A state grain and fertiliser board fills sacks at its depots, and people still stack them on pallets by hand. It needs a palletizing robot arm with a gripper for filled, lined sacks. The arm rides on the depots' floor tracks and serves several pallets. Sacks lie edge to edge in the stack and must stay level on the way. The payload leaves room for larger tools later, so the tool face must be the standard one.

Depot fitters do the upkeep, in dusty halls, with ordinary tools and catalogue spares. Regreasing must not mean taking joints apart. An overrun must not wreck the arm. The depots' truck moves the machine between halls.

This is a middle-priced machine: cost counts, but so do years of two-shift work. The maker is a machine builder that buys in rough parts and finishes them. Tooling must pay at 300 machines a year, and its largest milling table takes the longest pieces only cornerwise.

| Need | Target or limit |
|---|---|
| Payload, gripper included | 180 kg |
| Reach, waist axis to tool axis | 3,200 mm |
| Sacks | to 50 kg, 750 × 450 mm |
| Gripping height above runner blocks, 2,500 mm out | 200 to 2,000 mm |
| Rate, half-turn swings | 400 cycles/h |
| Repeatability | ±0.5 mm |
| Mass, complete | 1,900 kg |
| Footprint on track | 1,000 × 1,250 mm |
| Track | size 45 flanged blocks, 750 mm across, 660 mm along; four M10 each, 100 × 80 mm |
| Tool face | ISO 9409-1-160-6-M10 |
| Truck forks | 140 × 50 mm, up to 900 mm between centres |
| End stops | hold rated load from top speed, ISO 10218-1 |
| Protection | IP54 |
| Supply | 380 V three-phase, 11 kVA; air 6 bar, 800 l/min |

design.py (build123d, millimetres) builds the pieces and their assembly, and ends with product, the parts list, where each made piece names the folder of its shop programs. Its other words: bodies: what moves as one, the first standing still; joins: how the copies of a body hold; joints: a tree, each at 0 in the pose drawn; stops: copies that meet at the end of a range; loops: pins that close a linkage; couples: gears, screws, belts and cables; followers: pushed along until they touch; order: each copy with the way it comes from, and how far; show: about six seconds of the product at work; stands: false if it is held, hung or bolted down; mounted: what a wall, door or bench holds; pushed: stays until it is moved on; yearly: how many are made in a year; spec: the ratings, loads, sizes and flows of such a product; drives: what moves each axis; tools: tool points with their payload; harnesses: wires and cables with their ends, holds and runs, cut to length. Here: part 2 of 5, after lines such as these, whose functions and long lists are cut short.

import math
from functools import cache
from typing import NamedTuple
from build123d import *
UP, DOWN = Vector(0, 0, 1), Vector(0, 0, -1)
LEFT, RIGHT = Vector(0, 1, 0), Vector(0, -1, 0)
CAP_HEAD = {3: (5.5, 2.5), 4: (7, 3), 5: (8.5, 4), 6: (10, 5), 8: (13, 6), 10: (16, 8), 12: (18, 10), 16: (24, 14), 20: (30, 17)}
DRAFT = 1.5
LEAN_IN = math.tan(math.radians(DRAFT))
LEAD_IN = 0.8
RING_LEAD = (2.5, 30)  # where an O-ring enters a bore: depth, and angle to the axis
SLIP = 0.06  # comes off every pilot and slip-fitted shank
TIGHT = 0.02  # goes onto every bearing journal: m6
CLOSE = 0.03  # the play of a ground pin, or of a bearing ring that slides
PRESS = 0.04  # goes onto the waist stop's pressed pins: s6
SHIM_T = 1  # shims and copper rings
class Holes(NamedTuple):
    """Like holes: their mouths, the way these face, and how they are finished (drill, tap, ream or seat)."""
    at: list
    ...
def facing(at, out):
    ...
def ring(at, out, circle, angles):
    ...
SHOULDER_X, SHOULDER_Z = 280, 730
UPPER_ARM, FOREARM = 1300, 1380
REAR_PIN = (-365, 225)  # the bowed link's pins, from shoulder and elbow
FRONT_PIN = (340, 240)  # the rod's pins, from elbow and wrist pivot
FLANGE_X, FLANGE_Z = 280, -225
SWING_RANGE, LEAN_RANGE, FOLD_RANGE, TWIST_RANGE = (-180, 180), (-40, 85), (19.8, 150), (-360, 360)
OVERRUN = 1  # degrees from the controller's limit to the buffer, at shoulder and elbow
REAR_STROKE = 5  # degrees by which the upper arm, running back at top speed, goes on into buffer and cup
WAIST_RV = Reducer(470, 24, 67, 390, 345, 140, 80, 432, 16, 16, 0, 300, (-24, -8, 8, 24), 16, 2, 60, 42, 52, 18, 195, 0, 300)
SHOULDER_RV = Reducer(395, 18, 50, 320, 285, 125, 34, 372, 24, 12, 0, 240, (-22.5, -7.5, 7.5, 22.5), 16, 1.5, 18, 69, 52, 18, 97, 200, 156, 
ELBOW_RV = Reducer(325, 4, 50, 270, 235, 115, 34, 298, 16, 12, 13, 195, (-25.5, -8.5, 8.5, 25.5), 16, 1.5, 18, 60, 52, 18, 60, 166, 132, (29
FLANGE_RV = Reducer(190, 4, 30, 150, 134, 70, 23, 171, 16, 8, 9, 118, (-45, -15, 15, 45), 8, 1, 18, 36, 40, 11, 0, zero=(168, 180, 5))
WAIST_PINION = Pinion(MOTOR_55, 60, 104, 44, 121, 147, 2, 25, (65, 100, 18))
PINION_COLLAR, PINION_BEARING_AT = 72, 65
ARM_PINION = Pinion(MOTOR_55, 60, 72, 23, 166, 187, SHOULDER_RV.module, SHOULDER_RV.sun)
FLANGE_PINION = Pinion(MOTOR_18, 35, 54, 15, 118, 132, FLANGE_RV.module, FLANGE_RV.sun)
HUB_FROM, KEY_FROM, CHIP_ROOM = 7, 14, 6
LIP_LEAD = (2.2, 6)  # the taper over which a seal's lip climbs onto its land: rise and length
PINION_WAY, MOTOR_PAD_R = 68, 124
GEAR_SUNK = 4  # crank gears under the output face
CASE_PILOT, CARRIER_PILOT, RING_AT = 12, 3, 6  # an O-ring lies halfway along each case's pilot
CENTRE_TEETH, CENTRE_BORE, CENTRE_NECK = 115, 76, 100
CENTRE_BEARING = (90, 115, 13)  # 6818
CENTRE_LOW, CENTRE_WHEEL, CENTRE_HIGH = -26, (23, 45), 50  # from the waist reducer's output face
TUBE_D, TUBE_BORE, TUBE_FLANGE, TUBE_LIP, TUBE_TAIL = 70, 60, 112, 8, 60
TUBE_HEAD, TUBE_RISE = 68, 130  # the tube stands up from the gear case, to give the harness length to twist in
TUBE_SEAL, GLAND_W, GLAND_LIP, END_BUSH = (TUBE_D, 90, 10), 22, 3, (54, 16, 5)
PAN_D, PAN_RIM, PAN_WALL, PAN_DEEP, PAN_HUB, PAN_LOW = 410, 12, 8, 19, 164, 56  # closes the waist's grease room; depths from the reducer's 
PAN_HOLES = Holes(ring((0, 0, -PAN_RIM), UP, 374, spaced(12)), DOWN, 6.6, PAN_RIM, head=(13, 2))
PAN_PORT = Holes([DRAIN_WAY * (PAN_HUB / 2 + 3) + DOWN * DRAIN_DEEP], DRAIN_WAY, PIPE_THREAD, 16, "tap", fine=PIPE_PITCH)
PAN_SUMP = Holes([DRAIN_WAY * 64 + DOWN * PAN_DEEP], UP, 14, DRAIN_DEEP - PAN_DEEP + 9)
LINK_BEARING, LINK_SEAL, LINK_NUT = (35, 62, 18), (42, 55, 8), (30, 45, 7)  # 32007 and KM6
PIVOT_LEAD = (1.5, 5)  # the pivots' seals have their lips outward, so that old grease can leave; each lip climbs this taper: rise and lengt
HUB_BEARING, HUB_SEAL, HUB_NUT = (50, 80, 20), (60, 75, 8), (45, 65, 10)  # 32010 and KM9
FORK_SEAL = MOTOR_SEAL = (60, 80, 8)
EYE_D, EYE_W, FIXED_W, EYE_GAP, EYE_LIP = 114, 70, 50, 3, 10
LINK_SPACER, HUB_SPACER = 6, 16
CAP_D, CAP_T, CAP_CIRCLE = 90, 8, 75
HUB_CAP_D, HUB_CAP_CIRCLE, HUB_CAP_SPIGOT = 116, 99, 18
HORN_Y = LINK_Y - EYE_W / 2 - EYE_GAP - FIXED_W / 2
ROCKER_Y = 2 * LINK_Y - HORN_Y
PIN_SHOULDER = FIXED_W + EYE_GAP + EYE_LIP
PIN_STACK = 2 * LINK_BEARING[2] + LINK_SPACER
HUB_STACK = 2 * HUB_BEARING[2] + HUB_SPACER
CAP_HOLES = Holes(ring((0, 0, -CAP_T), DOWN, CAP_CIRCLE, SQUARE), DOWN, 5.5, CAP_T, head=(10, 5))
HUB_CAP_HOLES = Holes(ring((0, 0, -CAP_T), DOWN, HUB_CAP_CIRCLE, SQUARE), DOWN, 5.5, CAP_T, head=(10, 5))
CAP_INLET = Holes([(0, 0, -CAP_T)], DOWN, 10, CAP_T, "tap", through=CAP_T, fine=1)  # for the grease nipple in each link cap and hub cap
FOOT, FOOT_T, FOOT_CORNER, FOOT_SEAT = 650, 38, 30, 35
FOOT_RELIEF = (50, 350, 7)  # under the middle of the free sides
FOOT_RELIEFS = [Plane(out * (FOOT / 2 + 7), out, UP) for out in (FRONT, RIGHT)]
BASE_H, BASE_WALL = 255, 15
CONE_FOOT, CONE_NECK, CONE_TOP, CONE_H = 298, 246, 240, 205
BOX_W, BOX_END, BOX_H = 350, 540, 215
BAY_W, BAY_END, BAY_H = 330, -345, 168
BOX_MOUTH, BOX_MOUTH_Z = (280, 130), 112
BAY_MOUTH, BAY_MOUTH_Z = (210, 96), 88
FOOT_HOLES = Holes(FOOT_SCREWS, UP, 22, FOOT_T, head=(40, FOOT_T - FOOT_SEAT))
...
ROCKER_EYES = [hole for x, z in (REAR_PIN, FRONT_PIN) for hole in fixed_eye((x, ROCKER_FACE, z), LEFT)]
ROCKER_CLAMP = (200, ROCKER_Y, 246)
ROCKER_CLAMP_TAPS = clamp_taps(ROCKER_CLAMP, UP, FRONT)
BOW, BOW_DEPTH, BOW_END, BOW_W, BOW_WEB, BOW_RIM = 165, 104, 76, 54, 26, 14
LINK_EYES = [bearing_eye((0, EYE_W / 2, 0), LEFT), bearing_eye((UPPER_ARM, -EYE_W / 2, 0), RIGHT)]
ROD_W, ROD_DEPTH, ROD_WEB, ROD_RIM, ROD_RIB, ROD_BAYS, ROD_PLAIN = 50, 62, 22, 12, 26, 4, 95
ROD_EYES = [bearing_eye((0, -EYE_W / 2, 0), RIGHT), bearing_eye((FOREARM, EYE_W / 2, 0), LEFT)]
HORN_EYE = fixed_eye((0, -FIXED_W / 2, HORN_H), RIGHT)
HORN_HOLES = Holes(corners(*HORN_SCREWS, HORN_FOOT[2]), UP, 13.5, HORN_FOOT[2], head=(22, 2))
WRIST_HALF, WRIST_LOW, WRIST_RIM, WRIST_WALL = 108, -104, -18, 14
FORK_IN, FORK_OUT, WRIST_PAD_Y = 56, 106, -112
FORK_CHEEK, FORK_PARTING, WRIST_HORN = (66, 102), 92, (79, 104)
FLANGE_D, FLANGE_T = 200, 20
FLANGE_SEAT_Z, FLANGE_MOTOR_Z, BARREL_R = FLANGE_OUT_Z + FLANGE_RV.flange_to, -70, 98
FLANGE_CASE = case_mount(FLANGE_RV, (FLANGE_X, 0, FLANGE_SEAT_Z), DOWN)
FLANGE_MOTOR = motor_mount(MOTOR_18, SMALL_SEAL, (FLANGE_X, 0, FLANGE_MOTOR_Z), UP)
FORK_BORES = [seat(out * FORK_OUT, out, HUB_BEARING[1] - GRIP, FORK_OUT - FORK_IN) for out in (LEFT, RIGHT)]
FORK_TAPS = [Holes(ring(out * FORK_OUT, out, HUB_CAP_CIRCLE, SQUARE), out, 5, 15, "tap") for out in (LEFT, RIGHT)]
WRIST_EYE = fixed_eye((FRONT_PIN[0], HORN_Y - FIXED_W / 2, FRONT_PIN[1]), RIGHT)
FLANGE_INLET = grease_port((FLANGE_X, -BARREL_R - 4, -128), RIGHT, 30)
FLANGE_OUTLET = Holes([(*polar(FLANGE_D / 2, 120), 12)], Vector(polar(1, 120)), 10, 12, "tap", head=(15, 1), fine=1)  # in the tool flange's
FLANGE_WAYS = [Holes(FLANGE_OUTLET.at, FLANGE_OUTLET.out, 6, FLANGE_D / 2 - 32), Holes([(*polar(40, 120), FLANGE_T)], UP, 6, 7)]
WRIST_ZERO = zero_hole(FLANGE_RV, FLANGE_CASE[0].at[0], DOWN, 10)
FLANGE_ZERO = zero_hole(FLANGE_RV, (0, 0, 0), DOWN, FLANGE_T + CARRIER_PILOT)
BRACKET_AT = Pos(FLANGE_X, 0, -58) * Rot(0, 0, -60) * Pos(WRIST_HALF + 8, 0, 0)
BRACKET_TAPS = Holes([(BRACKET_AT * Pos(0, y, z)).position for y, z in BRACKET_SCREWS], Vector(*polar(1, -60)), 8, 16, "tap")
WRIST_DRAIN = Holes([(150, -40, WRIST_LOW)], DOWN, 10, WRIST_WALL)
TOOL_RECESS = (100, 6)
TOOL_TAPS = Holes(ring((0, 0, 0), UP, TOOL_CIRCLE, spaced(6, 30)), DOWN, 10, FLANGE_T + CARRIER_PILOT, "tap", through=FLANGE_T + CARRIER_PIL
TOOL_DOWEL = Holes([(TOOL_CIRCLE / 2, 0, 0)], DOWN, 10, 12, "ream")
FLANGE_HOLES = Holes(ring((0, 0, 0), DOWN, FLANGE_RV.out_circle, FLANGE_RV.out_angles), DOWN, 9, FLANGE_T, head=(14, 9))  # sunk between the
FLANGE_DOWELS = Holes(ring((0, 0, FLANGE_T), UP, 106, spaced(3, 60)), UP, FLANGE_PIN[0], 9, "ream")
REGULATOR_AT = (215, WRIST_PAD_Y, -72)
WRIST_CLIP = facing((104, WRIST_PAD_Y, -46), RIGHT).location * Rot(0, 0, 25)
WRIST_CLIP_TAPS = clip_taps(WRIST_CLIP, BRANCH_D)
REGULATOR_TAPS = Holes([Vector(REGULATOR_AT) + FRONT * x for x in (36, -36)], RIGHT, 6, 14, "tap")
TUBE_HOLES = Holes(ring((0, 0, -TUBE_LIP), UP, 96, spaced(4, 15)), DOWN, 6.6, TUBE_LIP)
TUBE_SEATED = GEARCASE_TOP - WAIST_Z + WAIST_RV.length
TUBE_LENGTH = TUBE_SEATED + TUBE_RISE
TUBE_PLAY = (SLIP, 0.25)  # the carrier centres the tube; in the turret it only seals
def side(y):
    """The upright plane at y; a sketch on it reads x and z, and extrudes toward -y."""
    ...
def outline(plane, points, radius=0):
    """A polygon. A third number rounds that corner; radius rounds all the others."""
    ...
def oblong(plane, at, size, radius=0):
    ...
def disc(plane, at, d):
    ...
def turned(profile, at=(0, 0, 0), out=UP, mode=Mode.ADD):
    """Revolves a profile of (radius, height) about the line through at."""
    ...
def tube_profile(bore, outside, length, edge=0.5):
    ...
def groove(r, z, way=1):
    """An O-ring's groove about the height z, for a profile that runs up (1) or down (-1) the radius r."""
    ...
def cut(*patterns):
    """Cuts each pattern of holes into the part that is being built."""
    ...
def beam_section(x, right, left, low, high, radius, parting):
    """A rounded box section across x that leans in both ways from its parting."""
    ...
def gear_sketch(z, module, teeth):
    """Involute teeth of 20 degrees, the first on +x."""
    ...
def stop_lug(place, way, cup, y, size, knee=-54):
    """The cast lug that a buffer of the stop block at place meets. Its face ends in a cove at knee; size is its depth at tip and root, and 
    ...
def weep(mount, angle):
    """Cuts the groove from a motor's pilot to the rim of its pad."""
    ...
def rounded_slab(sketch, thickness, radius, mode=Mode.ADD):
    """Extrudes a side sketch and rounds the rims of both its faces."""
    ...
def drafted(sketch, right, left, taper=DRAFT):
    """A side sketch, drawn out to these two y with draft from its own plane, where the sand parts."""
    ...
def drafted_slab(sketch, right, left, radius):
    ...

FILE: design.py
# ================================================================ castings
@cache
def base_skin():
    with BuildPart() as skin:
        a, b = FOOT / 2, FOOT / 2 - FOOT_CORNER
        extrude(outline(Plane.XY, [(a, -b), (a, b), (b, a), (-b, a), (-a, b), (-a, -b), (-b, -a), (b, -a)], 20), FOOT_T, taper=3)
        fillet(skin.edges().group_by(Axis.Z)[-1], 5)
        turned([(0, 20), (CONE_FOOT + 22, 20), (CONE_FOOT + 22, FOOT_T - 1), (CONE_FOOT, FOOT_T + 1, 18), (CONE_NECK + 16, CONE_H - 12, 30), (CONE_TOP + 2, CONE_H + 8, 14), (CONE_TOP, BASE_H), (0, BASE_H)])
        for plane, width, height, length in ((side(BOX_END), BOX_W, BOX_H, BOX_END), (Plane.YZ.offset(BAY_END), BAY_W, BAY_H, -BAY_END)):
            top = width / 2 - height * LEAN_IN
            extrude(outline(plane, [(-width / 2, 0), (width / 2, 0), (top, height, 14), (-top, height, 14)]), length)
            fillet(skin.edges(Select.NEW), 12)
        turned([(0, -DOG_ROOF), (DOG_BOSS / 2 + 1, -DOG_ROOF), (DOG_BOSS / 2, 0), (0, 0)], DOG_AT.position)
        fillet(skin.edges(Select.NEW), 6)
        box = extrude(oblong(Plane.XY, (0, BOX_END / 2), (BOX_W, BOX_END)), WAIST_Z, taper=DRAFT, mode=Mode.PRIVATE)
        for lug in DOG_LUGS:
            low, high = BOX_H - 16 - lug.position.Z, CUP[0] / 2 + 2
            add(box & loft([oblong(Plane(lug).offset(z), (-thick / 2 - z * LEAN_IN, 0), (thick, wide), 6) for z, thick, wide in ((low, 76, 110), (high, 26, 76))], mode=Mode.PRIVATE))
        turned([(0, CONE_H - 50), (16, CONE_H - 50), (13, BASE_H), (0, BASE_H)], (*WAIST_ZERO, 0))
    return skin.part


@cache
def base_room():
    with BuildPart() as room:
        wide, neck, pilot = CONE_FOOT - BASE_WALL, WAIST_RV.body / 2 + 3, WAIST_RV.body / 2 - 4
        well, ledge = HATCH_WELL.d / 2 - 4, HATCH_WAY / 2
        extrude(oblong(side(BOX_END - 24), (0, BOX_H / 2), (BOX_W - 2 * BASE_WALL - 6, BOX_H - 2 * BASE_WALL), 12), BOX_END - 24)
        extrude(disc(Plane.XY, (0, 0), HATCH_WELL.d + 2 * BASE_WALL), FOOT_T + 2, taper=DRAFT, mode=Mode.SUBTRACT)  # the hatch's ledge runs on across the box
        turned([(0, 0), (well, 0), (well, HATCH_SUNK - 4), (ledge, HATCH_SUNK - 4), (ledge, FOOT_T + 2, 3), (wide - 1, FOOT_T + 2, 6),
                (CONE_NECK + 2, CONE_H - 22, 15), (neck + 1, CONE_H - 2, 8), (neck, BASE_H - CASE_PILOT), (pilot, BASE_H - CASE_PILOT), (pilot, BASE_H), (0, BASE_H)])
        extrude(oblong(BOX_FACE, (0, 0), BOX_MOUTH, 15), -40)
        extrude(oblong(BAY_FACE, (0, 0), BAY_MOUTH, 12), -160)
        # what stays solid: the roof under the stop, and the bosses of its pin and of the earth screw
        extrude(oblong(Plane.XY.offset(BOX_H - DOG_ROOF), (0, DOG_R - 50), (BOX_W, 210)), DOG_ROOF, mode=Mode.SUBTRACT)
        extrude(disc(Plane(DOG_AT), (0, 0), DOG_BOSS), -DOG_PIN_SUNK - 10, mode=Mode.SUBTRACT)
        turned([(0, 0), (11, 0), (20, 40), (0, 40)], BASE_EARTH.at[0], mode=Mode.SUBTRACT)
    return room.part


def make_base():
    with BuildPart() as base:
        add(base_skin())
        add(base_room(), mode=Mode.SUBTRACT)
        cut(*WAIST_CASE, FOOT_HOLES, FOOT_DOWELS, DOG_PIVOT, *DOG_TAPS, BOX_TAPS, BAY_TAPS, BASE_ZERO, BASE_EARTH, HATCH_WELL, HATCH_TAPS, BASE_DRAIN)
        for relief in FOOT_RELIEFS:
            extrude(oblong(relief, (0, 0), FOOT_RELIEF[:2], 99), FOOT_RELIEF[2], mode=Mode.SUBTRACT)
    return base.part


def cove(y, way, start, end):
    """The fillet between the deck and a cheek's face at y, from one x to another."""
    section = [(y + way * 12, DECK_TOP - 2), (y + way * 12, DECK_TOP), (y, DECK_TOP, 10), (y, DECK_TOP + 12), (y - way * 2, DECK_TOP + 12), (y - way * 2, DECK_TOP - 2)]
    extrude(outline(Plane.YZ.offset(start), section), end - start)


@cache
def turret_skin():
    shoulder = (SHOULDER_X, 0, SHOULDER_Z)
    with BuildPart() as skin:
        # deck, ribbed underneath, with the waist's gear case and motor tower
        deck = [(DECK_REAR, -DECK_SIDE), (DECK_FRONT, -DECK_SIDE), (DECK_NOSE, -125), (DECK_NOSE, 75), (DECK_FRONT, DECK_SIDE), (DECK_REAR, DECK_SIDE)]
        for z in (DECK_LOW, DECK_TOP):
            extrude(outline(Plane.XY.offset(DECK_PARTING), deck, 14), z - DECK_PARTING, taper=DRAFT)
        fillet(skin.edges().group_by(Axis.Z)[-1], 5)
        rear, edge, rib_x, start = DECK_REAR + 18, DECK_SIDE - DECK_RIM, -112, 160
        bays = [[(rear, 15), (-190, 15), (-165, 105), (rib_x, start), (rib_x, edge), (rear, edge)], [(-68, 182), (40, 190), (100, 168), (135, edge - 10), (110, edge), (-68, edge)]]
        bays = [[(x, s * y) for x, y in bay] for bay in bays for s in (1, -1)]
        bays[0] = [(rear, start), (rib_x, start), (rib_x, edge), (rear, edge)]  # the deck stays solid under the right cheek
        bays += [[(118, 158), (175, 85), (192, -12), (380, -12), (380, 66), (152, 268)], [(118, -158), (175, -85), (190, -28), (380, -28), (380, -114), (154, -274)]]
        for bay in bays:
            extrude(outline(Plane.XY.offset(DECK_LOW), bay, 10), DECK_PARTING - DECK_LOW, taper=3, mode=Mode.SUBTRACT)
        chin = [(DECK_CHIN, DECK_LOW), (DECK_NOSE + 2, DECK_LOW), (DECK_NOSE + 2, DECK_PARTING - 4)]
        extrude(outline(side(0), chin), DECK_SIDE, both=True, mode=Mode.SUBTRACT)
        under = WAIST_Z - CARRIER_PILOT
        turned([(0, under), (181, under), (182, DECK_LOW + 2), (GEARCASE_R + 4, DECK_TOP - 2), (GEARCASE_R, GEARCASE_TOP, 10), (0, GEARCASE_TOP)])
        for at, d in ((PEG_SEAT.at[0], PEG_BOSS), (TURRET_ZERO.at[0], 28)):
            turned([(0, 0), (d / 2, 0), (d / 2 + 1.5, DECK_TOP - 13 - at[2]), (0, DECK_TOP - 13 - at[2])], at)
        extrude(oblong(Plane.XY.offset(DECK_PARTING), (0, 55 - PEG_R), (PEG_RIB + 4, 110)), DECK_LOW - DECK_PARTING, taper=3)
        extrude(oblong(Plane.XY.offset(DECK_TOP - 2), TOWER_AT, (TOWER + 6, TOWER + 6), 30), TOWER_TOP - DECK_TOP + 2, taper=DRAFT)
        fillet(skin.edges(Select.NEW), 5)
        for out in (LEFT, RIGHT):
            half = [(POCKET_PAD[0] / 2 - 2, POCKET_PAD[1], 6), (POCKET_PAD[0] / 2, DECK_PARTING, 0), (POCKET_PAD[0] / 2 - 1, POCKET_PAD[2], 4)]
            extrude(outline(side(out.Y * POCKET_FACE), [(POCKET_X + s * x, z, r) for s in (1, -1) for x, z, r in half[::s]]), 12 * out.Y)
        # shoulder housing on its neck, with the stop lugs and the ribbed wall behind it
        drafted_slab(outline(side(0), [(110, DECK_TOP - 15), (392, DECK_TOP - 15), (484, SHOULDER_Z - 36), (86, SHOULDER_Z - 36)], 30), DOME_BACK + 6, HOUSING_RIM - 8, 24)
        fillet(skin.edges(Select.NEW), 6)
        turned([(0, HOUSING_RIM), (HOUSING_R - 1, HOUSING_RIM), (HOUSING_R, 0), (HOUSING_R - 2, HOUSING_BACK, 14), (DOME_R, HOUSING_BACK, 3), (DOME_R - 3, DOME_BACK, 30), (MOTOR_PAD_R, DOME_BACK - 3, 5), (MOTOR_PAD_R - 2, SHOULDER_MOTOR_Y), (0, SHOULDER_MOTOR_Y)], shoulder, LEFT)
        fillet(skin.edges(Select.NEW), 3)
        back, ahead = (Pos(shoulder) * Rot(0, lean - 90, 0) * SHOULDER_STOP for lean in (LEAN_RANGE[0] - OVERRUN, LEAN_RANGE[1] + OVERRUN))
        flanks = [BUFFER_Y + s * (BUFFER[0] / 2 + 1) for s in (-1, 1)]
        add(drafted(stop_lug(back, 1, SHOULDER_CUP, 0, TURRET_LUG, knee=-80), *flanks))
        fillet(skin.edges(Select.NEW), 10)
        add(drafted(stop_lug(ahead, -1, SHOULDER_CUP, 0, TURRET_LUG), *flanks))
        (x, z), rise = WALL_CORNER, WALL_NECK * math.tan(math.radians(WALL_SLOPE))
        wall = [(x - 26, DECK_TOP - 14), (x + WALL_L, DECK_TOP - 14), (x + WALL_L, z + 70), (x + WALL_NECK, z + 70, 6), (x + WALL_NECK, z + rise, WALL_COVES[1]), (x, z),
                (x, GEARCASE_TOP - 1, WALL_COVES[0]), (x - 26, GEARCASE_TOP - 1, 6)]
        rounded_slab(outline(side(WALL_Y + WALL_T / 2), wall, 12), WALL_T, 5)
        extrude(oblong(Plane(WALL_LEDGE_AT * side(0).location), (0, -WALL_LEDGE[1] / 2), WALL_LEDGE[:2], 3), WALL_LEDGE[2], taper=DRAFT)
        for x in (-10, 58):
            rib = extrude(outline(Plane.YZ.offset(x), [(WALL_Y, DECK_TOP - 4), (-146, DECK_TOP - 4), (-128, 585, 10), (WALL_Y, 590)]), 10, both=True, mode=Mode.PRIVATE)
            add(rib & extrude(oblong(side(WALL_Y), (x, 485), (18, 220)), 60, taper=DRAFT, mode=Mode.PRIVATE))
        # cheeks for the balancer and the horn
        left = [(PILLOW_FACE + 6, DECK_TOP - 12, 8), (DECK_FRONT - 8, DECK_TOP - 12, 8), (DECK_FRONT - 20, 530, 90), (-70, CHEEK_TOP, 170), (PILLOW_FACE + 6, CHEEK_TOP, 24)]
        drafted_slab(outline(side(CHEEK_MIDDLES[1]), left), *LEFT_CHEEK, 6)
        cove(LEFT_CHEEK[0], -1, PILLOW_FACE + 14, DECK_FRONT - 18)
        add(drafted(oblong(side(CHEEK_MIDDLES[1]), CHEEK_WINDOW, (150, 96), 24), *LEFT_CHEEK, taper=-3), mode=Mode.SUBTRACT)
        nose = HORN_X + HORN_FOOT[0] / 2
        right = [(PILLOW_FACE + 6, DECK_TOP - 12, 8), (CHEEK_TOE, DECK_TOP - 12, 8), CHEEK_COVE, (-140, 570, 70), (nose + 4, 645, 12), (nose + 4, CHEEK_TOP - 4, 8), (PILLOW_FACE + 6, CHEEK_TOP - 4, 24)]
        drafted_slab(outline(side(CHEEK_MIDDLES[0]), right), *RIGHT_CHEEK, 6)
        for y, depth in zip(RIGHT_CHEEK, (-22, 22)):
            extrude(outline(side(y), [(-218, DECK_TOP + 6), (-170, DECK_TOP + 6), (-160, 586, 70), (-40, 636, 6), (-40, 652, 6), (-218, 652)], 12), depth, taper=3, mode=Mode.SUBTRACT)
        extrude(oblong(Plane.XY.offset(CHEEK_TOP), (HORN_X, HORN_Y), (HORN_FOOT[0], HORN_FOOT[1] - 6), 8), -14)
        for s in (1, -1):
            extrude(oblong(Plane.YZ.offset(PILLOW_FACE), (BALANCER_Y + s * PILLOW_OFF, TRUNNION_AT[1]), (PILLOW_W - 4, PILLOW_SPAN + 36), 6), 16)
        extrude(oblong(side(CHEEK_CLAMP[1]), CHEEK_CLAMP[::2], (CLAMP_W + 6, CLAMP_SPAN + 26), 8), 10, taper=-5)
        x, _, z = POST_CLIP.position
        extrude(outline(Plane.XY.offset(z), [(x - 11, 126, 6), (x + 11, 126, 6), (x + 15, CHEEK_MIDDLES[1]), (x - 15, CHEEK_MIDDLES[1])]), DECK_TOP - 2 - z)
    return skin.part


@cache
def turret_rooms():
    """The rooms of the waist's gears, its pinion, the shoulder's reducer and the neck."""
    roof, throat, floor = WAIST_Z + CENTRE_HIGH, PINION_WAY / 2, TOWER_TOP - WAIST_PINION.end - 6
    with BuildPart() as gears:
        turned([(0, WAIST_Z - CARRIER_PILOT), (GEAR_ROOM + 2, WAIST_Z - CARRIER_PILOT), (GEAR_ROOM, roof, 3), (TUBE_D / 2 - 4, roof), (TUBE_D / 2 - 5, GEARCASE_TOP), (0, GEARCASE_TOP)])
    with BuildPart() as tower:
        (seal, low), (bearing, high) = ((p.d / 2 - TOWER_STOCK, p.at[0][2]) for p in (WAIST_MOTOR[1], PINION_SEAT))
        turned([(0, floor), (throat, floor), (seal, DECK_TOP), (seal, low - 4), (seal + 6, low), (bearing, low), (bearing, high - TOWER_CONE), (TOWER_MOUTH / 2, high),
                (TOWER_MOUTH / 2, TOWER_TOP), (0, TOWER_TOP)], (*TOWER_AT, 0))
    with BuildPart() as housing:
        well, pilot, step = SHOULDER_WELL.d / 2 - 4, SHOULDER_RV.body / 2, SHOULDER_SEAT_Y - CASE_PILOT
        turned([(0, HOUSING_RIM), (well, HOUSING_RIM), (well, SHOULDER_SEAT_Y + 4), (pilot - 4, SHOULDER_SEAT_Y + 4), (pilot - 4, step), (pilot + 4, step), (pilot + 2, DOME_BACK + 20, 18),
                (throat, DOME_BACK + 14), (throat, SHOULDER_MOTOR_Y), (0, SHOULDER_MOTOR_Y)], (SHOULDER_X, 0, SHOULDER_Z), LEFT)
    with BuildPart() as neck:
        drafted_slab(outline(side(NECK_HOLE[0][0]), [(126, DECK_TOP + 6), (380, DECK_TOP + 6), (452, 640), (108, 640)], 20), -90, HOUSING_RIM - 24, 14)
        turned([(0, HOUSING_RIM), (HOUSING_R + 2, HOUSING_RIM), (HOUSING_R, -26), (DOME_R + 1, -26), (DOME_R + 3, DOME_BACK), (0, DOME_BACK)], (SHOULDER_X, 0, SHOULDER_Z), LEFT, Mode.SUBTRACT)
        extrude(oblong(side(HOUSING_RIM), *NECK_WINDOW), 40, taper=-DRAFT)
        extrude(oblong(Plane.YZ.offset(360), *NECK_HOLE), 80)
    return gears.part, tower.part, housing.part, neck.part

def make_turret():
    with BuildPart() as turret:
        add(turret_skin())
        for room in turret_rooms():
            add(room, mode=Mode.SUBTRACT)
        cut(TURRET_PILOT, TURRET_TAPS, TURRET_DOWEL, TURRET_ZERO, TURRET_BEARING, TURRET_RELIEF, TURRET_TUBE, PEG_SEAT, *WAIST_MOTOR, PINION_SEAT, WAIST_INLET)
        cut(SHOULDER_WELL, *SHOULDER_CASE, SHOULDER_ZERO, *SHOULDER_MOTOR, SHOULDER_OUTLET)
        weep(SHOULDER_MOTOR, SHOULDER_WEEP)
        cut(HORN_TAPS, PILLOW_TAPS, *POCKET_TAPS, CHEEK_CLAMP_TAPS, *TURRET_CLIP_TAPS)
    return turret.part


def arm_box(wall):
    """The upper arm's beam, or with a wall the room in it; its left side slopes down to the head."""
    with BuildPart() as box:
        loft([beam_section(x, ARM_RIGHT + wall, ARM_LEFT - wall, front, back, 28 - wall, ARM_PARTING) for x, front, back in (ARM_ROOM_ROWS if wall else ARM_ROWS)])
        end, face, back = 1112 - 1.3 * wall, HEAD_Y - 3, 56
        if wall:
            foot = [(end + 48, face, 20), (end + 40, ARM_RIGHT)]
        else:
            foot = [(end + 49, face, END_COVE), (UPPER_ARM - 70, face), (UPPER_ARM - 60, ARM_PARTING)]
            blend = [(ARM_PARTING, back - 16), (ARM_PARTING, back + 26), (face, back + 26), (face, back, BACK_COVE), (face + 26, back), (face + 26, back - 16)]
            extrude(outline(Plane.YZ.offset(UPPER_ARM - 110), blend), 190, dir=(-1, -0.04, -0.04))
        slope = [(end - 60, ARM_LEFT + 2), (end, ARM_LEFT + 1, 20), *foot, (end + 20, 60), (UPPER_ARM, 60), (UPPER_ARM, 340), (end - 60, 340)]
        extrude(outline(Plane.XY, slope), 250, both=True, mode=Mode.SUBTRACT)
        inset, (rise, run) = HOLLOW_WALL * bool(wall), HOLLOW_SLOPE
        r, left = HOLLOW_R + inset, HOLLOW_LEFT + inset * math.tan(math.atan2(rise, run) / 2)
        turned([(0, ARM_RIGHT - 2), (r + 14, ARM_RIGHT - 2), (r + 3, ARM_RIGHT + 9, 14), (r, left, 20 + inset), (r - rise, left + run), (0, left + run)], HOLLOW_AT, LEFT, Mode.SUBTRACT)
    return box.part


def beyond_nose(y, flat, tip, corner):
    """What lies beyond the nose's flats and the round corner between them."""
    return outline(side(y), [(flat, flat, corner), (flat, -tip), (2 * flat, -tip), (2 * flat, 2 * flat), (-tip, 2 * flat), (-tip, flat)])


@cache
def arm_skin():
    with BuildPart() as skin:
        add(arm_box(0))
        # lug for the balancer's pin
        turned([(0, ARM_RIGHT + 4), (LUG_R + 3, ARM_RIGHT + 4, 10), (LUG_R + 4, ARM_PARTING), (LUG_R - 1, ARM_LEFT + 1, 16), (CAP_D / 2 + 3, ARM_LEFT + 1), (CAP_D / 2 + 2, LUG_FACE), (0, LUG_FACE)], (LUG_AT[0], 0, LUG_AT[1]), LEFT)
        rounded_slab(outline(side(ARM_LEFT - 1), [(-72, -150), (60, -170), (60, 70), (10, 70), (-52, -40)], 24), ARM_LEFT - 1 - 262, 12)
        # foot, with ribs round its middle boss
        back = SHOULDER_Y + ARM_RELIEF
        turned([(0, SHOULDER_Y), (ARM_PAD_R, SHOULDER_Y), (ARM_PAD_R + 2, back), (ARM_FOOT_R - 2, back), (ARM_FOOT_R, ARM_PARTING), (ARM_FOOT_R - 1, ARM_FOOT_RIM, 9), (186, ARM_FOOT_RIM, 5), (182, 94, 8), (150, 94, 8),
                (146, ARM_FOOT_TOP, 5), (96, ARM_FOOT_TOP, 5), (90, 88, 10), (44, 88, 6), (40, ARM_FOOT_TOP, 6), (0, ARM_FOOT_TOP)], (0, 0, 0), LEFT)
        for angle in (135, 180, 225, 270):
            extrude(oblong(Plane(facing((0, 86, 0), LEFT).location * Rot(0, 0, angle)), (67, 0), (70, 14)), 20, taper=5)
        turned([(0, 20), (14, 20), (12, ARM_FOOT_RIM + 2 - back), (0, ARM_FOOT_RIM + 2 - back)], ARM_ZEROS[0].at[0], LEFT)
        # head, with the gusset that carries the elbow's stop
        back = ELBOW_Y + ARM_RELIEF
        gusset = outline(side(ARM_PARTING), [(930, 48), (1200, 20), (1290, 160), (1105, 200, 40), (1015, 72, 120)])
        for reach in (28, -14):
            extrude(gusset, reach, taper=3)
        turned([(0, back), (HEAD_R + 4, back, 3), (HEAD_R + 7, ARM_RIGHT - 4), (0, ARM_RIGHT - 4)], (UPPER_ARM, 0, 0), LEFT, Mode.SUBTRACT)
        turned([(0, ELBOW_Y), (HEAD_PAD_R, ELBOW_Y), (HEAD_PAD_R + 1, back), (HEAD_R - 1, back), (HEAD_R, ARM_PARTING), (HEAD_R - 1, HEAD_Y - 3, 14), (HEAD_PAD_R + 1, HEAD_Y - 3), (HEAD_PAD_R, HEAD_Y), (0, HEAD_Y)], (UPPER_ARM, 0, 0), LEFT)
        for out in (LEFT, RIGHT):
            loft([NOSE * beyond_nose(out.Y * rise, flat, HEAD_R, flat) for rise, flat in ((0, HEAD_NOSE_R), (30, HEAD_NOSE_R - 30 * LEAN_IN))], mode=Mode.SUBTRACT)
        for place in (SHOULDER_STOP, ELBOW_STOP):
            extrude(oblong(Plane(place * side(ARM_PARTING - STOP_PAD_Y).location), (0, 0), STOP_PAD, 10), ARM_PARTING - STOP_PAD_Y + STOP_SUNK, taper=DRAFT)
        for x, y, z in ARM_CLAMPS:
            extrude(oblong(facing((x, y - 14, z), LEFT), (0, 0), (CLAMP_W + 10, CLAMP_SPAN + 28), 8), 14, taper=5)
    return skin.part


@cache
def arm_room():
    with BuildPart() as room:
        add(arm_box(ARM_WALL))
        # the fork in which the balancer swings; it lies deepest when the arm has folded its rear cup
        lean = LEAN_RANGE[0] - OVERRUN - REAR_STROKE
        across = Plane(Pos(LUG_AT[0], BALANCER_Y, LUG_AT[1]) * Rot(0, balancer_span(lean).get_angle(UP) - 90 - lean, 0))
        extrude(oblong(across, (FORK_R - 200, 0), (400, 2 * FORK_R), 99), 330)
        eye_room = outline(side(BALANCER_Y + FORK_R - 4), [(-110, -164), (-10, -192, 44), (44, -186, 32), (44, -120), (-110, -60)])
        rounded_slab(eye_room, 2 * (FORK_R - 4), EYE_ROOM_COVE)
        extrude(disc(side(ARM_LEFT + 6), ACCESS_AT, ACCESS_D), ARM_LEFT + 6 - ARM_FOOT_TOP)
        for x in ARM_RIGHT_WINDOWS:
            extrude(oblong(side(ARM_RIGHT + 20), (x, ARM_WINDOW_Z), ARM_WINDOW, 12), 22)
        extrude(oblong(side(ARM_LEFT + 2), (ARM_LEFT_WINDOW, ARM_WINDOW_Z), ARM_WINDOW, 12), 22)
        extrude(disc(Plane.XY.offset(-225), (88, 195), 50), 60)
        # what stays solid: foot, head, pin boss, and the pads for stops and clamps
        extrude(disc(side(ARM_FOOT_TOP), (0, 0), 2 * ARM_FOOT_R - 20), 60, mode=Mode.SUBTRACT)
        extrude(disc(side(HEAD_Y - 3), (UPPER_ARM, 0), 2 * HEAD_R + 10), 90, mode=Mode.SUBTRACT)
        extrude(disc(side(LUG_GAP[0]), LUG_AT, 92), LUG_GAP[0] - ARM_FOOT_TOP, mode=Mode.SUBTRACT)
        extrude(disc(side(ARM_LEFT), LUG_AT, 100), ARM_LEFT - LUG_GAP[1], mode=Mode.SUBTRACT)
        extrude(oblong(facing(SHOULDER_STOP.position, LEFT), (-24, 0), (170, 170), 40), 48, taper=25, mode=Mode.SUBTRACT)
        extrude(disc(side(LUG_FACE), LUG_AT, LUG_CORE), LUG_FACE - ARM_FOOT_TOP)
        extrude(disc(side(ARM_FOOT_TOP), LUG_AT, LUG_PIN[0] + 4), ARM_FOOT_TOP + LUG_PIN[1] - LUG_FACE)  # where drill and wheel run out
        for x, y, z in ARM_CLAMPS:
            extrude(oblong(side(y), (x, z), (30, CLAMP_SPAN + 22), 8), 22, mode=Mode.SUBTRACT)
    return room.part


def make_upper_arm():
    with BuildPart() as arm:
        add(arm_skin())
        add(arm_room(), mode=Mode.SUBTRACT)
        cut(ARM_FOOT_PILOT, ARM_FOOT_HOLES, ARM_HEAD_PILOT, ARM_HEAD_HOLES, *STUB_MOUNT, *LUG_MOUNT, *STOP_TAPS, *ARM_CLAMP_TAPS)
        cut(*ARM_DOWELS, *ARM_ZEROS, SHOULDER_INLET, ELBOW_INLET, *GUARD_TAPS)
        for place in (SHOULDER_STOP, ELBOW_STOP):
            extrude(oblong(Plane(place * side(0).location), (0, 0), (STOP_PAD[0], STOP_SLOT)), STOP_SUNK, mode=Mode.SUBTRACT)
    return arm.part


@cache
def guard_skin():
    right, left = ELBOW_Y + ARM_RELIEF - ARM_PARTING, HEAD_Y - 3 - ARM_PARTING
    with BuildPart() as skin:
        turned([(0, right), (HEAD_R, right), (HEAD_R - 1, left, 5), (0, left)], (0, 0, 0), LEFT)
        loft([beyond_nose(y, HEAD_NOSE_R + y * LEAN_IN, GUARD_TIP - 0.2 * (y - right), HEAD_NOSE_R - 8) for y in (right, left)], mode=Mode.INTERSECT)
    return skin.part


def make_head_guard():
    with BuildPart() as guard:
        add(guard_skin())
        cut(*GUARD_HOLES)
    return guard.part


def fore_beam(wall, rows):
    return loft([beam_section(x, wall - w, w - wall, wall - h, h - wall, 24 - wall, 0) for x, w, h in rows], mode=Mode.PRIVATE)


@cache
def forearm_skin():
    with BuildPart() as skin:
        add(fore_beam(0, FORE_ROWS))
        # a shallow panel in the left side, and room for the reducer's flange
        (x0, w0, h0), (x1, w1, h1) = FORE_ROWS[1], FORE_ROWS[-1]
        panel = Plane((x0, w0 - 2.5, 0), x_dir=(x1 - x0, w1 - w0, 0), z_dir=(w0 - w1, x1 - x0, 0))
        extrude(outline(panel, [(40, 42 - h0), (x1 - x0 - 90, 30 - h1), (x1 - x0 - 90, h1 - 30), (40, h0 - 42)], 18), 6, taper=-40, mode=Mode.SUBTRACT)
        turned([(0, ELBOW_SEAT_Y), (HEAD_R + 5, ELBOW_SEAT_Y), (HEAD_R + 30, 80), (0, 80)], (0, 0, 0), LEFT, Mode.SUBTRACT)
        turned([(0, ELBOW_SEAT_Y), (HEAD_R, ELBOW_SEAT_Y), (HEAD_R + 1.5, 0), (HEAD_R - 1, -80, 34), (MOTOR_PAD_R, -86, 5), (MOTOR_PAD_R - 2, ELBOW_MOTOR_Y), (0, ELBOW_MOTOR_Y)], (0, 0, 0), LEFT)
        half = FORE_EYE_W / 2
        turned([(0, -half), (FORE_EYE_R - 1.5, -half), (FORE_EYE_R, 0), (FORE_EYE_R - 1.5, half), (0, half)], (FOREARM, 0, 0), LEFT)
        for fold, way, size in zip((FOLD_RANGE[0] - OVERRUN, FOLD_RANGE[1] + OVERRUN), (-1, 1), FORE_LUGS):
            for reach in (1 - ELBOW_SEAT_Y, FORE_LUG_RIGHT):
                extrude(stop_lug(Rot(0, -fold, 0) * Pos(-UPPER_ARM, 0, 0) * ELBOW_STOP, way, ELBOW_CUP, 0, size), reach, taper=DRAFT)
        extrude(oblong(Plane(FORE_CLAMP).offset(-16), (0, 0), (CLAMP_W + 8, CLAMP_SPAN + 24), 8), 16, taper=5)
        fillet(skin.edges(Select.NEW), 4)
        x, _, z = FORE_CLIP.position
        extrude(outline(Plane.XY.offset(z), [(x - 31, -33), (x + 31, -33), (x + 33, 0, 0), (x + 31, 28), (x - 31, 28), (x - 33, 0, 0)], 6), 10)
    return skin.part


@cache
def forearm_room():
    with BuildPart() as room:
        add(fore_beam(FORE_WALL, [(100, 72, 141), *FORE_ROWS[1:-1], (FOREARM - 52, 46, 58)]))
        turned([(0, -80), (HEAD_R - 6, -80), (HEAD_R, ELBOW_SEAT_Y - 20), (HEAD_R + 12, ELBOW_SEAT_Y - 12), (HEAD_R + 45, 80), (0, 80)], (0, 0, 0), LEFT, Mode.SUBTRACT)
        extrude(oblong(side(0), (FORE_SLOT_X, 0), FORE_SLOT, 99), 70, both=True)
        extrude(oblong(side(0), (ENTRY_SLOT_X, 0), ENTRY_SLOT, 99), 76)
        extrude(oblong(Plane.XY, (EXIT_SLOT_X, 0), EXIT_SLOT, 99), -90)
        pilot, step = ELBOW_RV.body / 2, ELBOW_SEAT_Y - CASE_PILOT
        turned([(0, ELBOW_SEAT_Y), (pilot - 4, ELBOW_SEAT_Y), (pilot - 4, step), (pilot + 4, step), (pilot + 2, -62, 24), (PINION_WAY / 2, -68), (PINION_WAY / 2, ELBOW_MOTOR_Y), (0, ELBOW_MOTOR_Y)], (0, 0, 0), LEFT)
    return room.part


def make_forearm():
    with BuildPart() as forearm:
        add(forearm_skin())
        add(forearm_room(), mode=Mode.SUBTRACT)
        cut(*ELBOW_CASE, ELBOW_ZERO, *ELBOW_MOTOR, ELBOW_OUTLET, FORE_EYE, *FORE_CLIP_TAPS)
        weep(ELBOW_MOTOR, ELBOW_WEEP)
    return forearm.part


def flowing(plane, sketch, eyes, radius):
    """A sketch with round eyes (place, diameter) that it runs into with fillets."""
    with BuildSketch(plane) as whole:
        add(plane.to_local_coords(sketch.face()))
        for at, d in eyes:
            with Locations(at):
                Circle(d / 2)
        for at, d in eyes:
            rim = [v for v in whole.vertices() if abs(math.dist((v.X, v.Y), at) - d / 2) < 0.01]
            fillet([v for v in rim if plane.to_local_coords(sketch.face()).outer_wire().distance_to(v) < 0.01], radius)
    return whole.sketch


def eye_boss(x, y, z, width, widest=0):
    turned([(0, -width / 2), (EYE_D / 2 - 1, -width / 2), (EYE_D / 2, widest), (EYE_D / 2 - 1, width / 2), (0, width / 2)], (x, y, z), LEFT)


@cache
def wrist_skin():
    with BuildPart() as skin:
        # tub for the motor, over the reducer's barrel
        nose = FLANGE_X + WRIST_HALF
        extrude(outline(Plane.XY.offset(WRIST_LOW), [(110, -WRIST_HALF, 14), (nose, -WRIST_HALF, WRIST_HALF - 1), (nose, WRIST_HALF, 60), (110, WRIST_HALF, 14)]), WRIST_RIM - WRIST_LOW, taper=DRAFT)
        fillet(skin.edges().group_by(Axis.Z)[0], 8)
        turned([(0, FLANGE_SEAT_Z), (BARREL_R, FLANGE_SEAT_Z), (BARREL_R + 1.5, WRIST_LOW + 4), (0, WRIST_LOW + 4)], (FLANGE_X, 0, 0))
        fillet(skin.edges(Select.NEW), 6)
        extrude(outline(side(12), [(135, WRIST_LOW + 4), (190, FLANGE_SEAT_Z + 6), (200, WRIST_LOW + 4)]), 24)
        fillet(skin.edges(Select.NEW), 5)
        extrude(outline(side(-BARREL_R + 10), [(FLANGE_X - 24, -150, 8), (FLANGE_X + 24, -150, 8), (FLANGE_X + 26, WRIST_LOW + 12), (FLANGE_X - 26, WRIST_LOW + 12)]), 14)
        # fork
        for s in (1, -1):
            cheek = outline(side(s * FORK_PARTING), [(-20, -56), (130, WRIST_LOW + 2), (215, WRIST_LOW + 2), (215, WRIST_RIM + 2), (110, WRIST_RIM + 12), (10, 54)], 12)
            drafted_slab(cheek, *[s * y for y in FORK_CHEEK], 7)
            turned([(0, FORK_IN), (FORE_EYE_R, FORK_IN), (FORE_EYE_R + 1, FORK_PARTING), (FORE_EYE_R, FORK_OUT), (0, FORK_OUT)], (0, 0, 0), LEFT * s)
        # horn, with the curved strut back to the pivot
        x, z = FRONT_PIN
        horn = [(10, 20, 8), (60, WRIST_RIM - 30, 8), (nose - 12, WRIST_RIM - 30, 8), (x + 44, z, 8), (x - 44, z + 4, 8), (185, 62, 200), (10, 50, 8)]
        drafted_slab(outline(side(FORK_PARTING), horn), *WRIST_HORN, 6)
        add(drafted(outline(side(FORK_PARTING), [(112, 2, 8), (262, 2, 14), (262, 128, 12), (190, 56, 150)]), WRIST_HORN[0] - 1, WRIST_HORN[1] + 1, taper=-3), mode=Mode.SUBTRACT)
        gusset = extrude(outline(Plane.YZ.offset(x + 28), [(-10, WRIST_RIM - 6), (FORK_PARTING, WRIST_RIM - 6), (FORK_PARTING, z - 40), (HORN_Y - 22, z - 40), (HORN_Y - 40, 70, 200)]), 10, both=True, mode=Mode.PRIVATE)
        add(gusset & extrude(oblong(side(FORK_PARTING), (x + 28, 90), (18, 240)), 110, taper=DRAFT, mode=Mode.PRIVATE))
        eye_boss(x, HORN_Y, z, FIXED_W, FORK_PARTING - HORN_Y)
        pad = Plane(BRACKET_AT * Plane.YZ.location)
        loft([oblong(pad, (0, 0), (72, 64), 8), oblong(pad.offset(-30), (10, 0), (92, 66), 8)])
        fillet(skin.edges(Select.NEW), 4)
        extrude(oblong(facing(REGULATOR_AT, RIGHT), (0, 12), (96, 54), 8), -12, taper=-3)
        fillet(skin.edges(Select.NEW), 4)
        extrude(oblong(Plane(WRIST_CLIP), (0, 0), (CLIP_W + 6, BRANCH_D + 40), 6), -14, taper=-3)
    return skin.part


@cache
def wrist_rooms():
    with BuildPart() as tub:
        extrude(outline(Plane.XY.offset(FLANGE_MOTOR_Z), [(128, -84), (FLANGE_X + 74, -84, 52), (FLANGE_X + 74, 78), (128, 78)], 18), WRIST_RIM - FLANGE_MOTOR_Z + 14)
        extrude(outline(Plane.XY.offset(FLANGE_MOTOR_Z), [(128, -84), (194, -84), (194, 78), (128, 78)], 18), WRIST_LOW + WRIST_WALL - FLANGE_MOTOR_Z)
    with BuildPart() as barrel:
        pilot, step = FLANGE_RV.body / 2, FLANGE_SEAT_Z + CASE_PILOT
        turned([(0, FLANGE_SEAT_Z), (pilot - 4, FLANGE_SEAT_Z), (pilot - 4, step), (pilot + 3, step), (pilot + 2, -98, 8), (64, -96, 3), (60, -85, 4), (37, -85, 4), (34, -93), (21, -93), (21, FLANGE_MOTOR_Z), (0, FLANGE_MOTOR_Z)], (FLANGE_X, 0, 0))
    return tub.part, barrel.part


def make_wrist():
    with BuildPart() as wrist:
        add(wrist_skin())
        for room in wrist_rooms():
            add(room, mode=Mode.SUBTRACT)
        cut(*FLANGE_CASE, *FLANGE_MOTOR, *FORK_BORES, *FORK_TAPS, *WRIST_EYE, FLANGE_INLET, WRIST_ZERO, WRIST_DRAIN, BRACKET_TAPS, REGULATOR_TAPS, WRIST_CLIP_TAPS)
    return wrist.part


@cache
def rocker_skin():
    (rx, rz), (fx, fz) = REAR_PIN, FRONT_PIN
    with BuildPart() as skin:
        web = [(rx - 8, rz - 34), (-105, 66, 90), (-58, -30), (50, -44), (fx + 18, fz - 36), (fx - 12, fz + 34), (-20, 140, 620), (rx + 10, rz + 42)]
        eyes = [(REAR_PIN, EYE_D - 6), (FRONT_PIN, EYE_D - 6), ((0, 0), 2 * ROCKER_HUB_R - 6)]
        extrude(flowing(side(ROCKER_Y), outline(side(ROCKER_Y), web), eyes, 40), 22, both=True, taper=3)
        fillet(skin.edges().group_by(Axis.Y)[0] + skin.edges().group_by(Axis.Y)[-1], 6)
        bays = [[(-290, 208), (-146, 118), (-146, 166)], [(-130, 106), (-70, 72), (-8, 88), (-8, 152), (-130, 162)], [(8, 88), (88, 20), (262, 196), (130, 172), (8, 152)]]
        for bay in bays:
            for s in (1, -1):
                extrude(outline(side(ROCKER_Y + s * 23), bay, 9), s * 13, taper=12, mode=Mode.SUBTRACT)
        turned([(0, ROCKER_BACK), (ROCKER_HUB_R - 2, ROCKER_BACK), (ROCKER_HUB_R, ROCKER_Y), (ROCKER_HUB_R - 1, ROCKER_FACE), (0, ROCKER_FACE)], (0, 0, 0), LEFT)
        for x, z in (REAR_PIN, FRONT_PIN):
            eye_boss(x, ROCKER_Y, z, FIXED_W)
        x, _, z = ROCKER_CLAMP
        extrude(outline(side(ROCKER_Y), [(x - 66, z - 54), (x + 52, z - 24), (x + 52, z), (x - 52, z)]), 20, both=True, taper=DRAFT)
    return skin.part


def make_rocker():
    with BuildPart() as rocker:
        add(rocker_skin())
        cut(*ROCKER_BORE, *ROCKER_EYES, ROCKER_CLAMP_TAPS)
    return rocker.part


def bow_sketch(y, rim, short):
    """The bowed link's side, less a rim along both edges and short of both pins."""
    with BuildSketch(side(y)) as sketch:
        with BuildLine():
            arcs = [ThreePointArc((0, s * (BOW_END / 2 - rim)), (UPPER_ARM / 2, BOW + s * (BOW_DEPTH / 2 - rim)), (UPPER_ARM, s * (BOW_END / 2 - rim))) for s in (1, -1)]
            Line(arcs[0] @ 0, arcs[1] @ 0)
            Line(arcs[0] @ 1, arcs[1] @ 1)
        make_face()
        if short:
            bay = (UPPER_ARM - 2 * short) / 3
            with Locations((UPPER_ARM / 2, 0)), GridLocations(bay, 0, 3, 1):
                Rectangle(bay - rim, 4 * BOW, mode=Mode.INTERSECT)
            fillet(sketch.vertices(), 12)
    return sketch.sketch


@cache
def link_skin():
    with BuildPart() as skin:
        extrude(flowing(side(0), bow_sketch(0, 0, 0), [((x, 0), EYE_D - 6) for x in (0, UPPER_ARM)], 60), BOW_W / 2, both=True, taper=3)
        fillet(skin.edges().group_by(Axis.Y)[0] + skin.edges().group_by(Axis.Y)[-1], 6)
        for s in (1, -1):
            extrude(bow_sketch(s * (BOW_W / 2 + 1), BOW_RIM, 70), (BOW_W - BOW_WEB) / 2 + 1, dir=RIGHT * s, taper=20, mode=Mode.SUBTRACT)
        for x in (0, UPPER_ARM):
            eye_boss(x, 0, 0, EYE_W)
    return skin.part


def make_bowed_link():
    with BuildPart() as link:
        add(link_skin())
        cut(*LINK_EYES[0], *LINK_EYES[1])
    return link.part

@cache
def rod_skin():
    bay = (FOREARM - 2 * ROD_PLAIN) / ROD_BAYS
    with BuildPart() as skin:
        bar = oblong(side(0), (FOREARM / 2, 0), (FOREARM, ROD_DEPTH))
        extrude(flowing(side(0), bar, [((x, 0), EYE_D - 6) for x in (0, FOREARM)], 150), ROD_W / 2, both=True, taper=3)
        fillet(skin.edges().group_by(Axis.Y)[0] + skin.edges().group_by(Axis.Y)[-1], 5)
        for s in (1, -1):
            for k in range(ROD_BAYS):
                recess = oblong(side(s * (ROD_W / 2 + 1)), (ROD_PLAIN + (k + 0.5) * bay, 0), (bay - ROD_RIB, ROD_DEPTH - 2 * ROD_RIM), 12)
                extrude(recess, s * ((ROD_W - ROD_WEB) / 2 + 1), taper=20, mode=Mode.SUBTRACT)
        for x in (0, FOREARM):
            eye_boss(x, 0, 0, EYE_W)
    return skin.part


def make_straight_link():
    with BuildPart() as link:
        add(rod_skin())
        cut(*ROD_EYES[0], *ROD_EYES[1])
    return link.part


@cache
def horn_skin():
    length, width, thick = HORN_FOOT
    with BuildPart() as skin:
        body = outline(side(0), [(-78, 8), (76, 8), (62, 150, 200), (34, HORN_H), (-34, HORN_H), (-72, 150, 200)])
        extrude(flowing(side(0), body, [((0, HORN_H), EYE_D - 6)], 40), 22, both=True, taper=3)
        fillet(skin.edges().group_by(Axis.Y)[0] + skin.edges().group_by(Axis.Y)[-1], 7)
        for s in (1, -1):
            extrude(oblong(side(s * 23), (-4, 118), (44, 146), 99), s * 14, taper=15, mode=Mode.SUBTRACT)
        extrude(outline(side(0), [(-length / 2, -4), (length / 2, -4), (length / 2, thick, 5), (-length / 2, thick, 5)]), width / 2, both=True, taper=DRAFT)
        split(bisect_by=Plane.XY)
        eye_boss(0, 0, HORN_H, FIXED_W)
    return skin.part


def make_horn():
    with BuildPart() as horn:
        add(horn_skin())
        cut(*HORN_EYE, HORN_HOLES)
    return horn.part


# ================================================================ turned pieces
def pinion_profile(p):
    bore, floor, tip = p.motor.shaft / 2, p.motor.shaft_length, p.module * (p.teeth + 2) / 2
    hole, head = p.motor.end_screw * 0.55 + 0.1, CAP_HEAD[p.motor.end_screw][0] / 2 + 0.5
    sunk = p.end - p.motor.end_screw - 2
    r, steps = p.hub / 2, []
    if p.bearing:
        r, journal, end = PINION_COLLAR / 2, (p.bearing[0] + TIGHT) / 2, PINION_BEARING_AT + p.bearing[2]
        steps = [(r, PINION_BEARING_AT), (journal, PINION_BEARING_AT), (journal, end - 1), (journal - 1, end), (p.hub / 2, end)]
    return [(bore + 0.5, HUB_FROM), (r - 1, HUB_FROM), (r, HUB_FROM + 1), *steps, (p.hub / 2, p.hub_end - LIP_LEAD[1]), (p.hub / 2 - LIP_LEAD[0], p.hub_end), (p.neck / 2 + 2, p.hub_end), (p.neck / 2, p.hub_end + 2),
            (p.neck / 2, p.teeth_from), (tip, p.teeth_from), (tip, p.end - 0.5), (tip - 0.5, p.end), (head, p.end), (head, sunk), (hole, sunk), (hole, floor), (bore, floor), (bore, HUB_FROM + 0.5)]


def keyway(motor):
    """Width, and how far its floor lies from the axis: DIN 6885."""
    return motor.key[0], motor.shaft / 2 + {10: 3.3, 6: 2.8}[motor.key[0]]


def pinion(p):
    width, reach = keyway(p.motor)
    with BuildPart() as gear:
        turned(pinion_profile(p))
        extrude(disc(Plane.XY.offset(p.teeth_from), (0, 0), 2 * p.hub) - gear_sketch(p.teeth_from, p.module, p.teeth), p.end - p.teeth_from, dir=UP, mode=Mode.SUBTRACT)
        extrude(oblong(Plane.XY, (reach / 2, 0), (reach, width)), p.motor.shaft_length, mode=Mode.SUBTRACT)
        extrude(disc(Plane.XY.offset(p.motor.shaft_length), (0, 0), 2 * reach + 0.6), -CHIP_ROOM, mode=Mode.SUBTRACT)
    return gear.part


def make_waist_pinion():
    return pinion(WAIST_PINION)


def make_arm_pinion():
    return pinion(ARM_PINION)


def make_flange_pinion():
    return pinion(FLANGE_PINION)


CENTRE_SUN = (-GEAR_SUNK - WAIST_RV.gear_width - 1, -GEAR_SUNK + 1)


def centre_gear_profile():
    bore, journal, neck = CENTRE_BORE / 2, (CENTRE_BEARING[0] + TIGHT) / 2, CENTRE_NECK / 2
    sun, wheel = (WAIST_RV.module * (teeth + 2) / 2 for teeth in (WAIST_RV.sun, CENTRE_TEETH))
    low, high = CENTRE_LOW - CENTRE_BEARING[2], CENTRE_HIGH + CENTRE_BEARING[2]
    return [(bore, low), (journal - 1, low), (journal, low + 1), (journal, CENTRE_LOW), (neck - 2, CENTRE_LOW), (neck - 2, CENTRE_SUN[0]), (sun, CENTRE_SUN[0]), (sun, CENTRE_SUN[1]), (neck, CENTRE_SUN[1]),
            (neck, CENTRE_WHEEL[0]), (wheel, CENTRE_WHEEL[0]), (wheel, CENTRE_WHEEL[1]), (neck - 2, CENTRE_WHEEL[1]), (neck - 2, CENTRE_HIGH), (journal, CENTRE_HIGH), (journal, high - 1), (journal - 1, high), (bore, high)]


def make_centre_gear():
    with BuildPart() as gear:
        turned(centre_gear_profile())
        for (low, high), teeth in ((CENTRE_SUN, WAIST_RV.sun), (CENTRE_WHEEL, CENTRE_TEETH)):
            extrude(disc(Plane.XY.offset(low), (0, 0), 3 * teeth) - gear_sketch(low, WAIST_RV.module, teeth), high - low, dir=UP, mode=Mode.SUBTRACT)
    return gear.part


def lathe_piece(profile, *holes):
    with BuildPart() as piece:
        turned(profile)
        if holes:
            cut(*holes)
    return piece.part


TUBE_RINGS = [(WAIST_RV.bore, RING_AT), (TUBE_D, TUBE_SEATED - 12)]  # the bore that each O-ring seals, and its height


def cable_tube_profile():
    (collar, low), (r, high) = (((d - play) / 2, z) for (d, z), play in zip(TUBE_RINGS, TUBE_PLAY))
    bore = TUBE_BORE / 2
    return [(bore + 1, -TUBE_TAIL), (TUBE_D / 2 - LIP_LEAD[0], -TUBE_TAIL), (TUBE_D / 2, LIP_LEAD[1] - TUBE_TAIL), (TUBE_D / 2, -TUBE_LIP),
            (TUBE_FLANGE / 2 - 0.5, -TUBE_LIP), (TUBE_FLANGE / 2, 0.5 - TUBE_LIP), (TUBE_FLANGE / 2, 0),
            (collar, 0), *groove(collar, low), (collar, CASE_PILOT - 1), (collar - 1, CASE_PILOT), (r, CASE_PILOT), *groove(r, high),
            (r, TUBE_SEATED), (TUBE_HEAD / 2, TUBE_SEATED + 3), (TUBE_HEAD / 2, TUBE_LENGTH - 2), (TUBE_HEAD / 2 - 1, TUBE_LENGTH), (bore + 1, TUBE_LENGTH), (bore, TUBE_LENGTH - 2), (bore, 2 - TUBE_TAIL)]


def make_cable_tube():
    return lathe_piece(cable_tube_profile(), TUBE_HOLES)


def grease_pan_profile():
    r, pilot, seal, way, clear = PAN_D / 2, WAIST_RV.body / 2, TUBE_SEAL[1] / 2, TUBE_D / 2 + 3, WAIST_RV.carrier / 2 + 2
    floor, (deep, angle) = -PAN_DEEP - TUBE_SEAL[2] - 1, RING_LEAD
    return [(way, -PAN_LOW), (PAN_HUB / 2, -PAN_LOW), (PAN_HUB / 2 + 3, -PAN_DEEP - PAN_WALL), (clear - 4, -PAN_RIM - 4), (clear, -PAN_RIM), (r - 1, -PAN_RIM), (r, CASE_PILOT),
            (pilot + deep * math.tan(math.radians(angle)), CASE_PILOT), (pilot, CASE_PILOT - deep), (pilot, 0), (clear, 0), (clear - 4, PAN_WALL - PAN_RIM - 2), (PAN_HUB / 2 - 6, -PAN_DEEP),
            (seal + LEAD_IN, -PAN_DEEP), (seal, -PAN_DEEP - LEAD_IN), (seal, floor), (way, floor)]


def make_grease_pan():
    with BuildPart() as pan:
        turned(grease_pan_profile())
        cut(PAN_HOLES, PAN_PORT, PAN_SUMP)
        turned([(0, 0), (PAN_SUMP.d / 2, 0), (0, -0.3 * PAN_SUMP.d)], PAN_SUMP.at[0] + DOWN * PAN_SUMP.depth, mode=Mode.SUBTRACT)  # the drill's point
    return pan.part


def head_profile(d):
    return [(0, -CAP_T), (d / 2 - 1, -CAP_T), (d / 2, 1 - CAP_T), (d / 2, 0)]


def journal_profile(land, shoulder, bearing, stack, nut, lead=(0.4, 1)):
    """From a seal's land over a bearing pair to the lock nut's relief and thread."""
    r, journal, thread, end = land / 2, (bearing[0] + TIGHT) / 2, nut[0] / 2, shoulder + stack
    return [(r, shoulder - lead[1]), (r - lead[0], shoulder), (journal, shoulder), (journal, end - 4), (journal - 0.5, end - 3), (thread - 1.2, end - 3), (thread - 1.2, end), (thread, end),
            (thread, end + nut[2] + 2.8), (thread - 1.2, end + nut[2] + 4), (0, end + nut[2] + 4)]


def link_pin_profile():
    return head_profile(CAP_D) + [((LINK_SEAL[0] - SLIP) / 2, 0)] + journal_profile(LINK_SEAL[0] - SLIP, PIN_SHOULDER, LINK_BEARING, PIN_STACK, LINK_NUT, PIVOT_LEAD)


def make_link_pin():
    return lathe_piece(link_pin_profile(), CAP_HOLES)


def elbow_stub_profile():
    pilot, deep, r = (STUB_PILOT[0] - SLIP) / 2, STUB_PILOT[1], STUB_FLANGE / 2
    return [(0, -deep), (pilot - 0.8, -deep), (pilot, 0.8 - deep), (pilot, 0), (r - 0.5, 0), (r, 0.5), (r, STUB_T - 1), (r - 1, STUB_T), (HUB_SEAL[0] / 2, STUB_T)
            ] + journal_profile(HUB_SEAL[0], ROCKER_LIP - HEAD_Y, HUB_BEARING, HUB_STACK, HUB_NUT, PIVOT_LEAD)


def make_elbow_stub():
    return lathe_piece(elbow_stub_profile(), STUB_HOLES)


def balancer_pin_profile():
    r, length = LUG_PIN[0] / 2, LUG_PIN[1]
    return head_profile(CAP_D) + [(r, 0), (r, length - LIP_LEAD[1]), (r - LIP_LEAD[0], length), (0, length)]


def make_balancer_pin():
    return lathe_piece(balancer_pin_profile(), CAP_HOLES, PIN_INLET, *PIN_WAYS)


def cap_profile(d, bearing, spigot):
    r = (bearing[1] - 0.2) / 2
    return head_profile(d) + [(r, 0), (r, spigot - 0.5), (r - 0.5, spigot), (bearing[1] / 2 - 5, spigot), (bearing[1] / 2 - 5, 0), (0, 0)]


LINK_CAP = cap_profile(CAP_D, LINK_BEARING, EYE_W - EYE_LIP - PIN_STACK - SHIM_T)
HUB_CAP = cap_profile(HUB_CAP_D, HUB_BEARING, HUB_CAP_SPIGOT - SHIM_T)
LINK_SPACER_RING = tube_profile(LINK_BEARING[0] + 0.2, 44, LINK_SPACER)
HUB_SPACER_RING = tube_profile(HUB_BEARING[0] + 0.1, FORK_SEAL[0], HUB_SPACER)
HUB_SPACER_RING[3:5] = [(FORK_SEAL[0] / 2, HUB_SPACER - PIVOT_LEAD[1]), (FORK_SEAL[0] / 2 - PIVOT_LEAD[0], HUB_SPACER)]  # the wrist's left seal climbs this end
WRIST_SHAFT_HALF = FORK_OUT - HUB_CAP_SPIGOT
SPANNER_HOLES = Holes(ring((0, 0, -WRIST_SHAFT_HALF), DOWN, 30, (0, 180)), DOWN, 6, 8)  # hold the shaft while its nut is tightened


def make_link_cap():
    return lathe_piece(LINK_CAP, CAP_HOLES, CAP_INLET)


def make_hub_cap():
    return lathe_piece(HUB_CAP, HUB_CAP_HOLES, CAP_INLET)


def make_link_spacer():
    return lathe_piece(LINK_SPACER_RING)


def make_hub_spacer():
    return lathe_piece(HUB_SPACER_RING)


def wrist_shaft_profile():
    journal, collar, body = (HUB_BEARING[0] + TIGHT) / 2, FORK_SEAL[0] / 2, FORE_EYE.d - CLOSE
    half, eye = WRIST_SHAFT_HALF, FORE_EYE_W / 2
    return [(0, -half), (journal - 1, -half), (journal, 2 - half), (journal, -eye - HUB_SPACER), (collar - PIVOT_LEAD[0], -eye - HUB_SPACER), (collar, PIVOT_LEAD[1] - eye - HUB_SPACER), (collar, -eye), (body / 2, -eye)
            ] + journal_profile(body, eye - 2, HUB_BEARING, half - eye + 2, HUB_NUT)


def make_wrist_shaft():
    return lathe_piece(wrist_shaft_profile(), SPANNER_HOLES)


def tool_flange_profile():
    r, (recess, deep), pilot, top = FLANGE_D / 2, TOOL_RECESS, FLANGE_RV.carrier / 2, FLANGE_T + CARRIER_PILOT
    return [(0, deep), (recess / 2, deep), (recess / 2, 0.5), (recess / 2 + 0.5, 0), (r - 1, 0), (r, 1), (r, top - 0.5), (r - 0.5, top), (pilot + 0.5, top), (pilot, top - 0.5), (pilot, FLANGE_T), (0, FLANGE_T)]


def make_tool_flange():
    return lathe_piece(tool_flange_profile(), TOOL_TAPS, TOOL_DOWEL, FLANGE_HOLES, FLANGE_DOWELS, FLANGE_ZERO, FLANGE_OUTLET, *FLANGE_WAYS)


def pressed_end(d, sunk):
    r = (d + PRESS) / 2
    return [(0, -sunk), (r - 1, -sunk), (r, 2 - sunk)]


def stop_peg_profile():
    r = (PEG_D + PRESS) / 2
    return pressed_end(PEG_D, PEG_SUNK) + [(r, PEG_OUT - 2), (r - 1, PEG_OUT), (0, PEG_OUT)]


def make_stop_peg():
    return lathe_piece(stop_peg_profile())
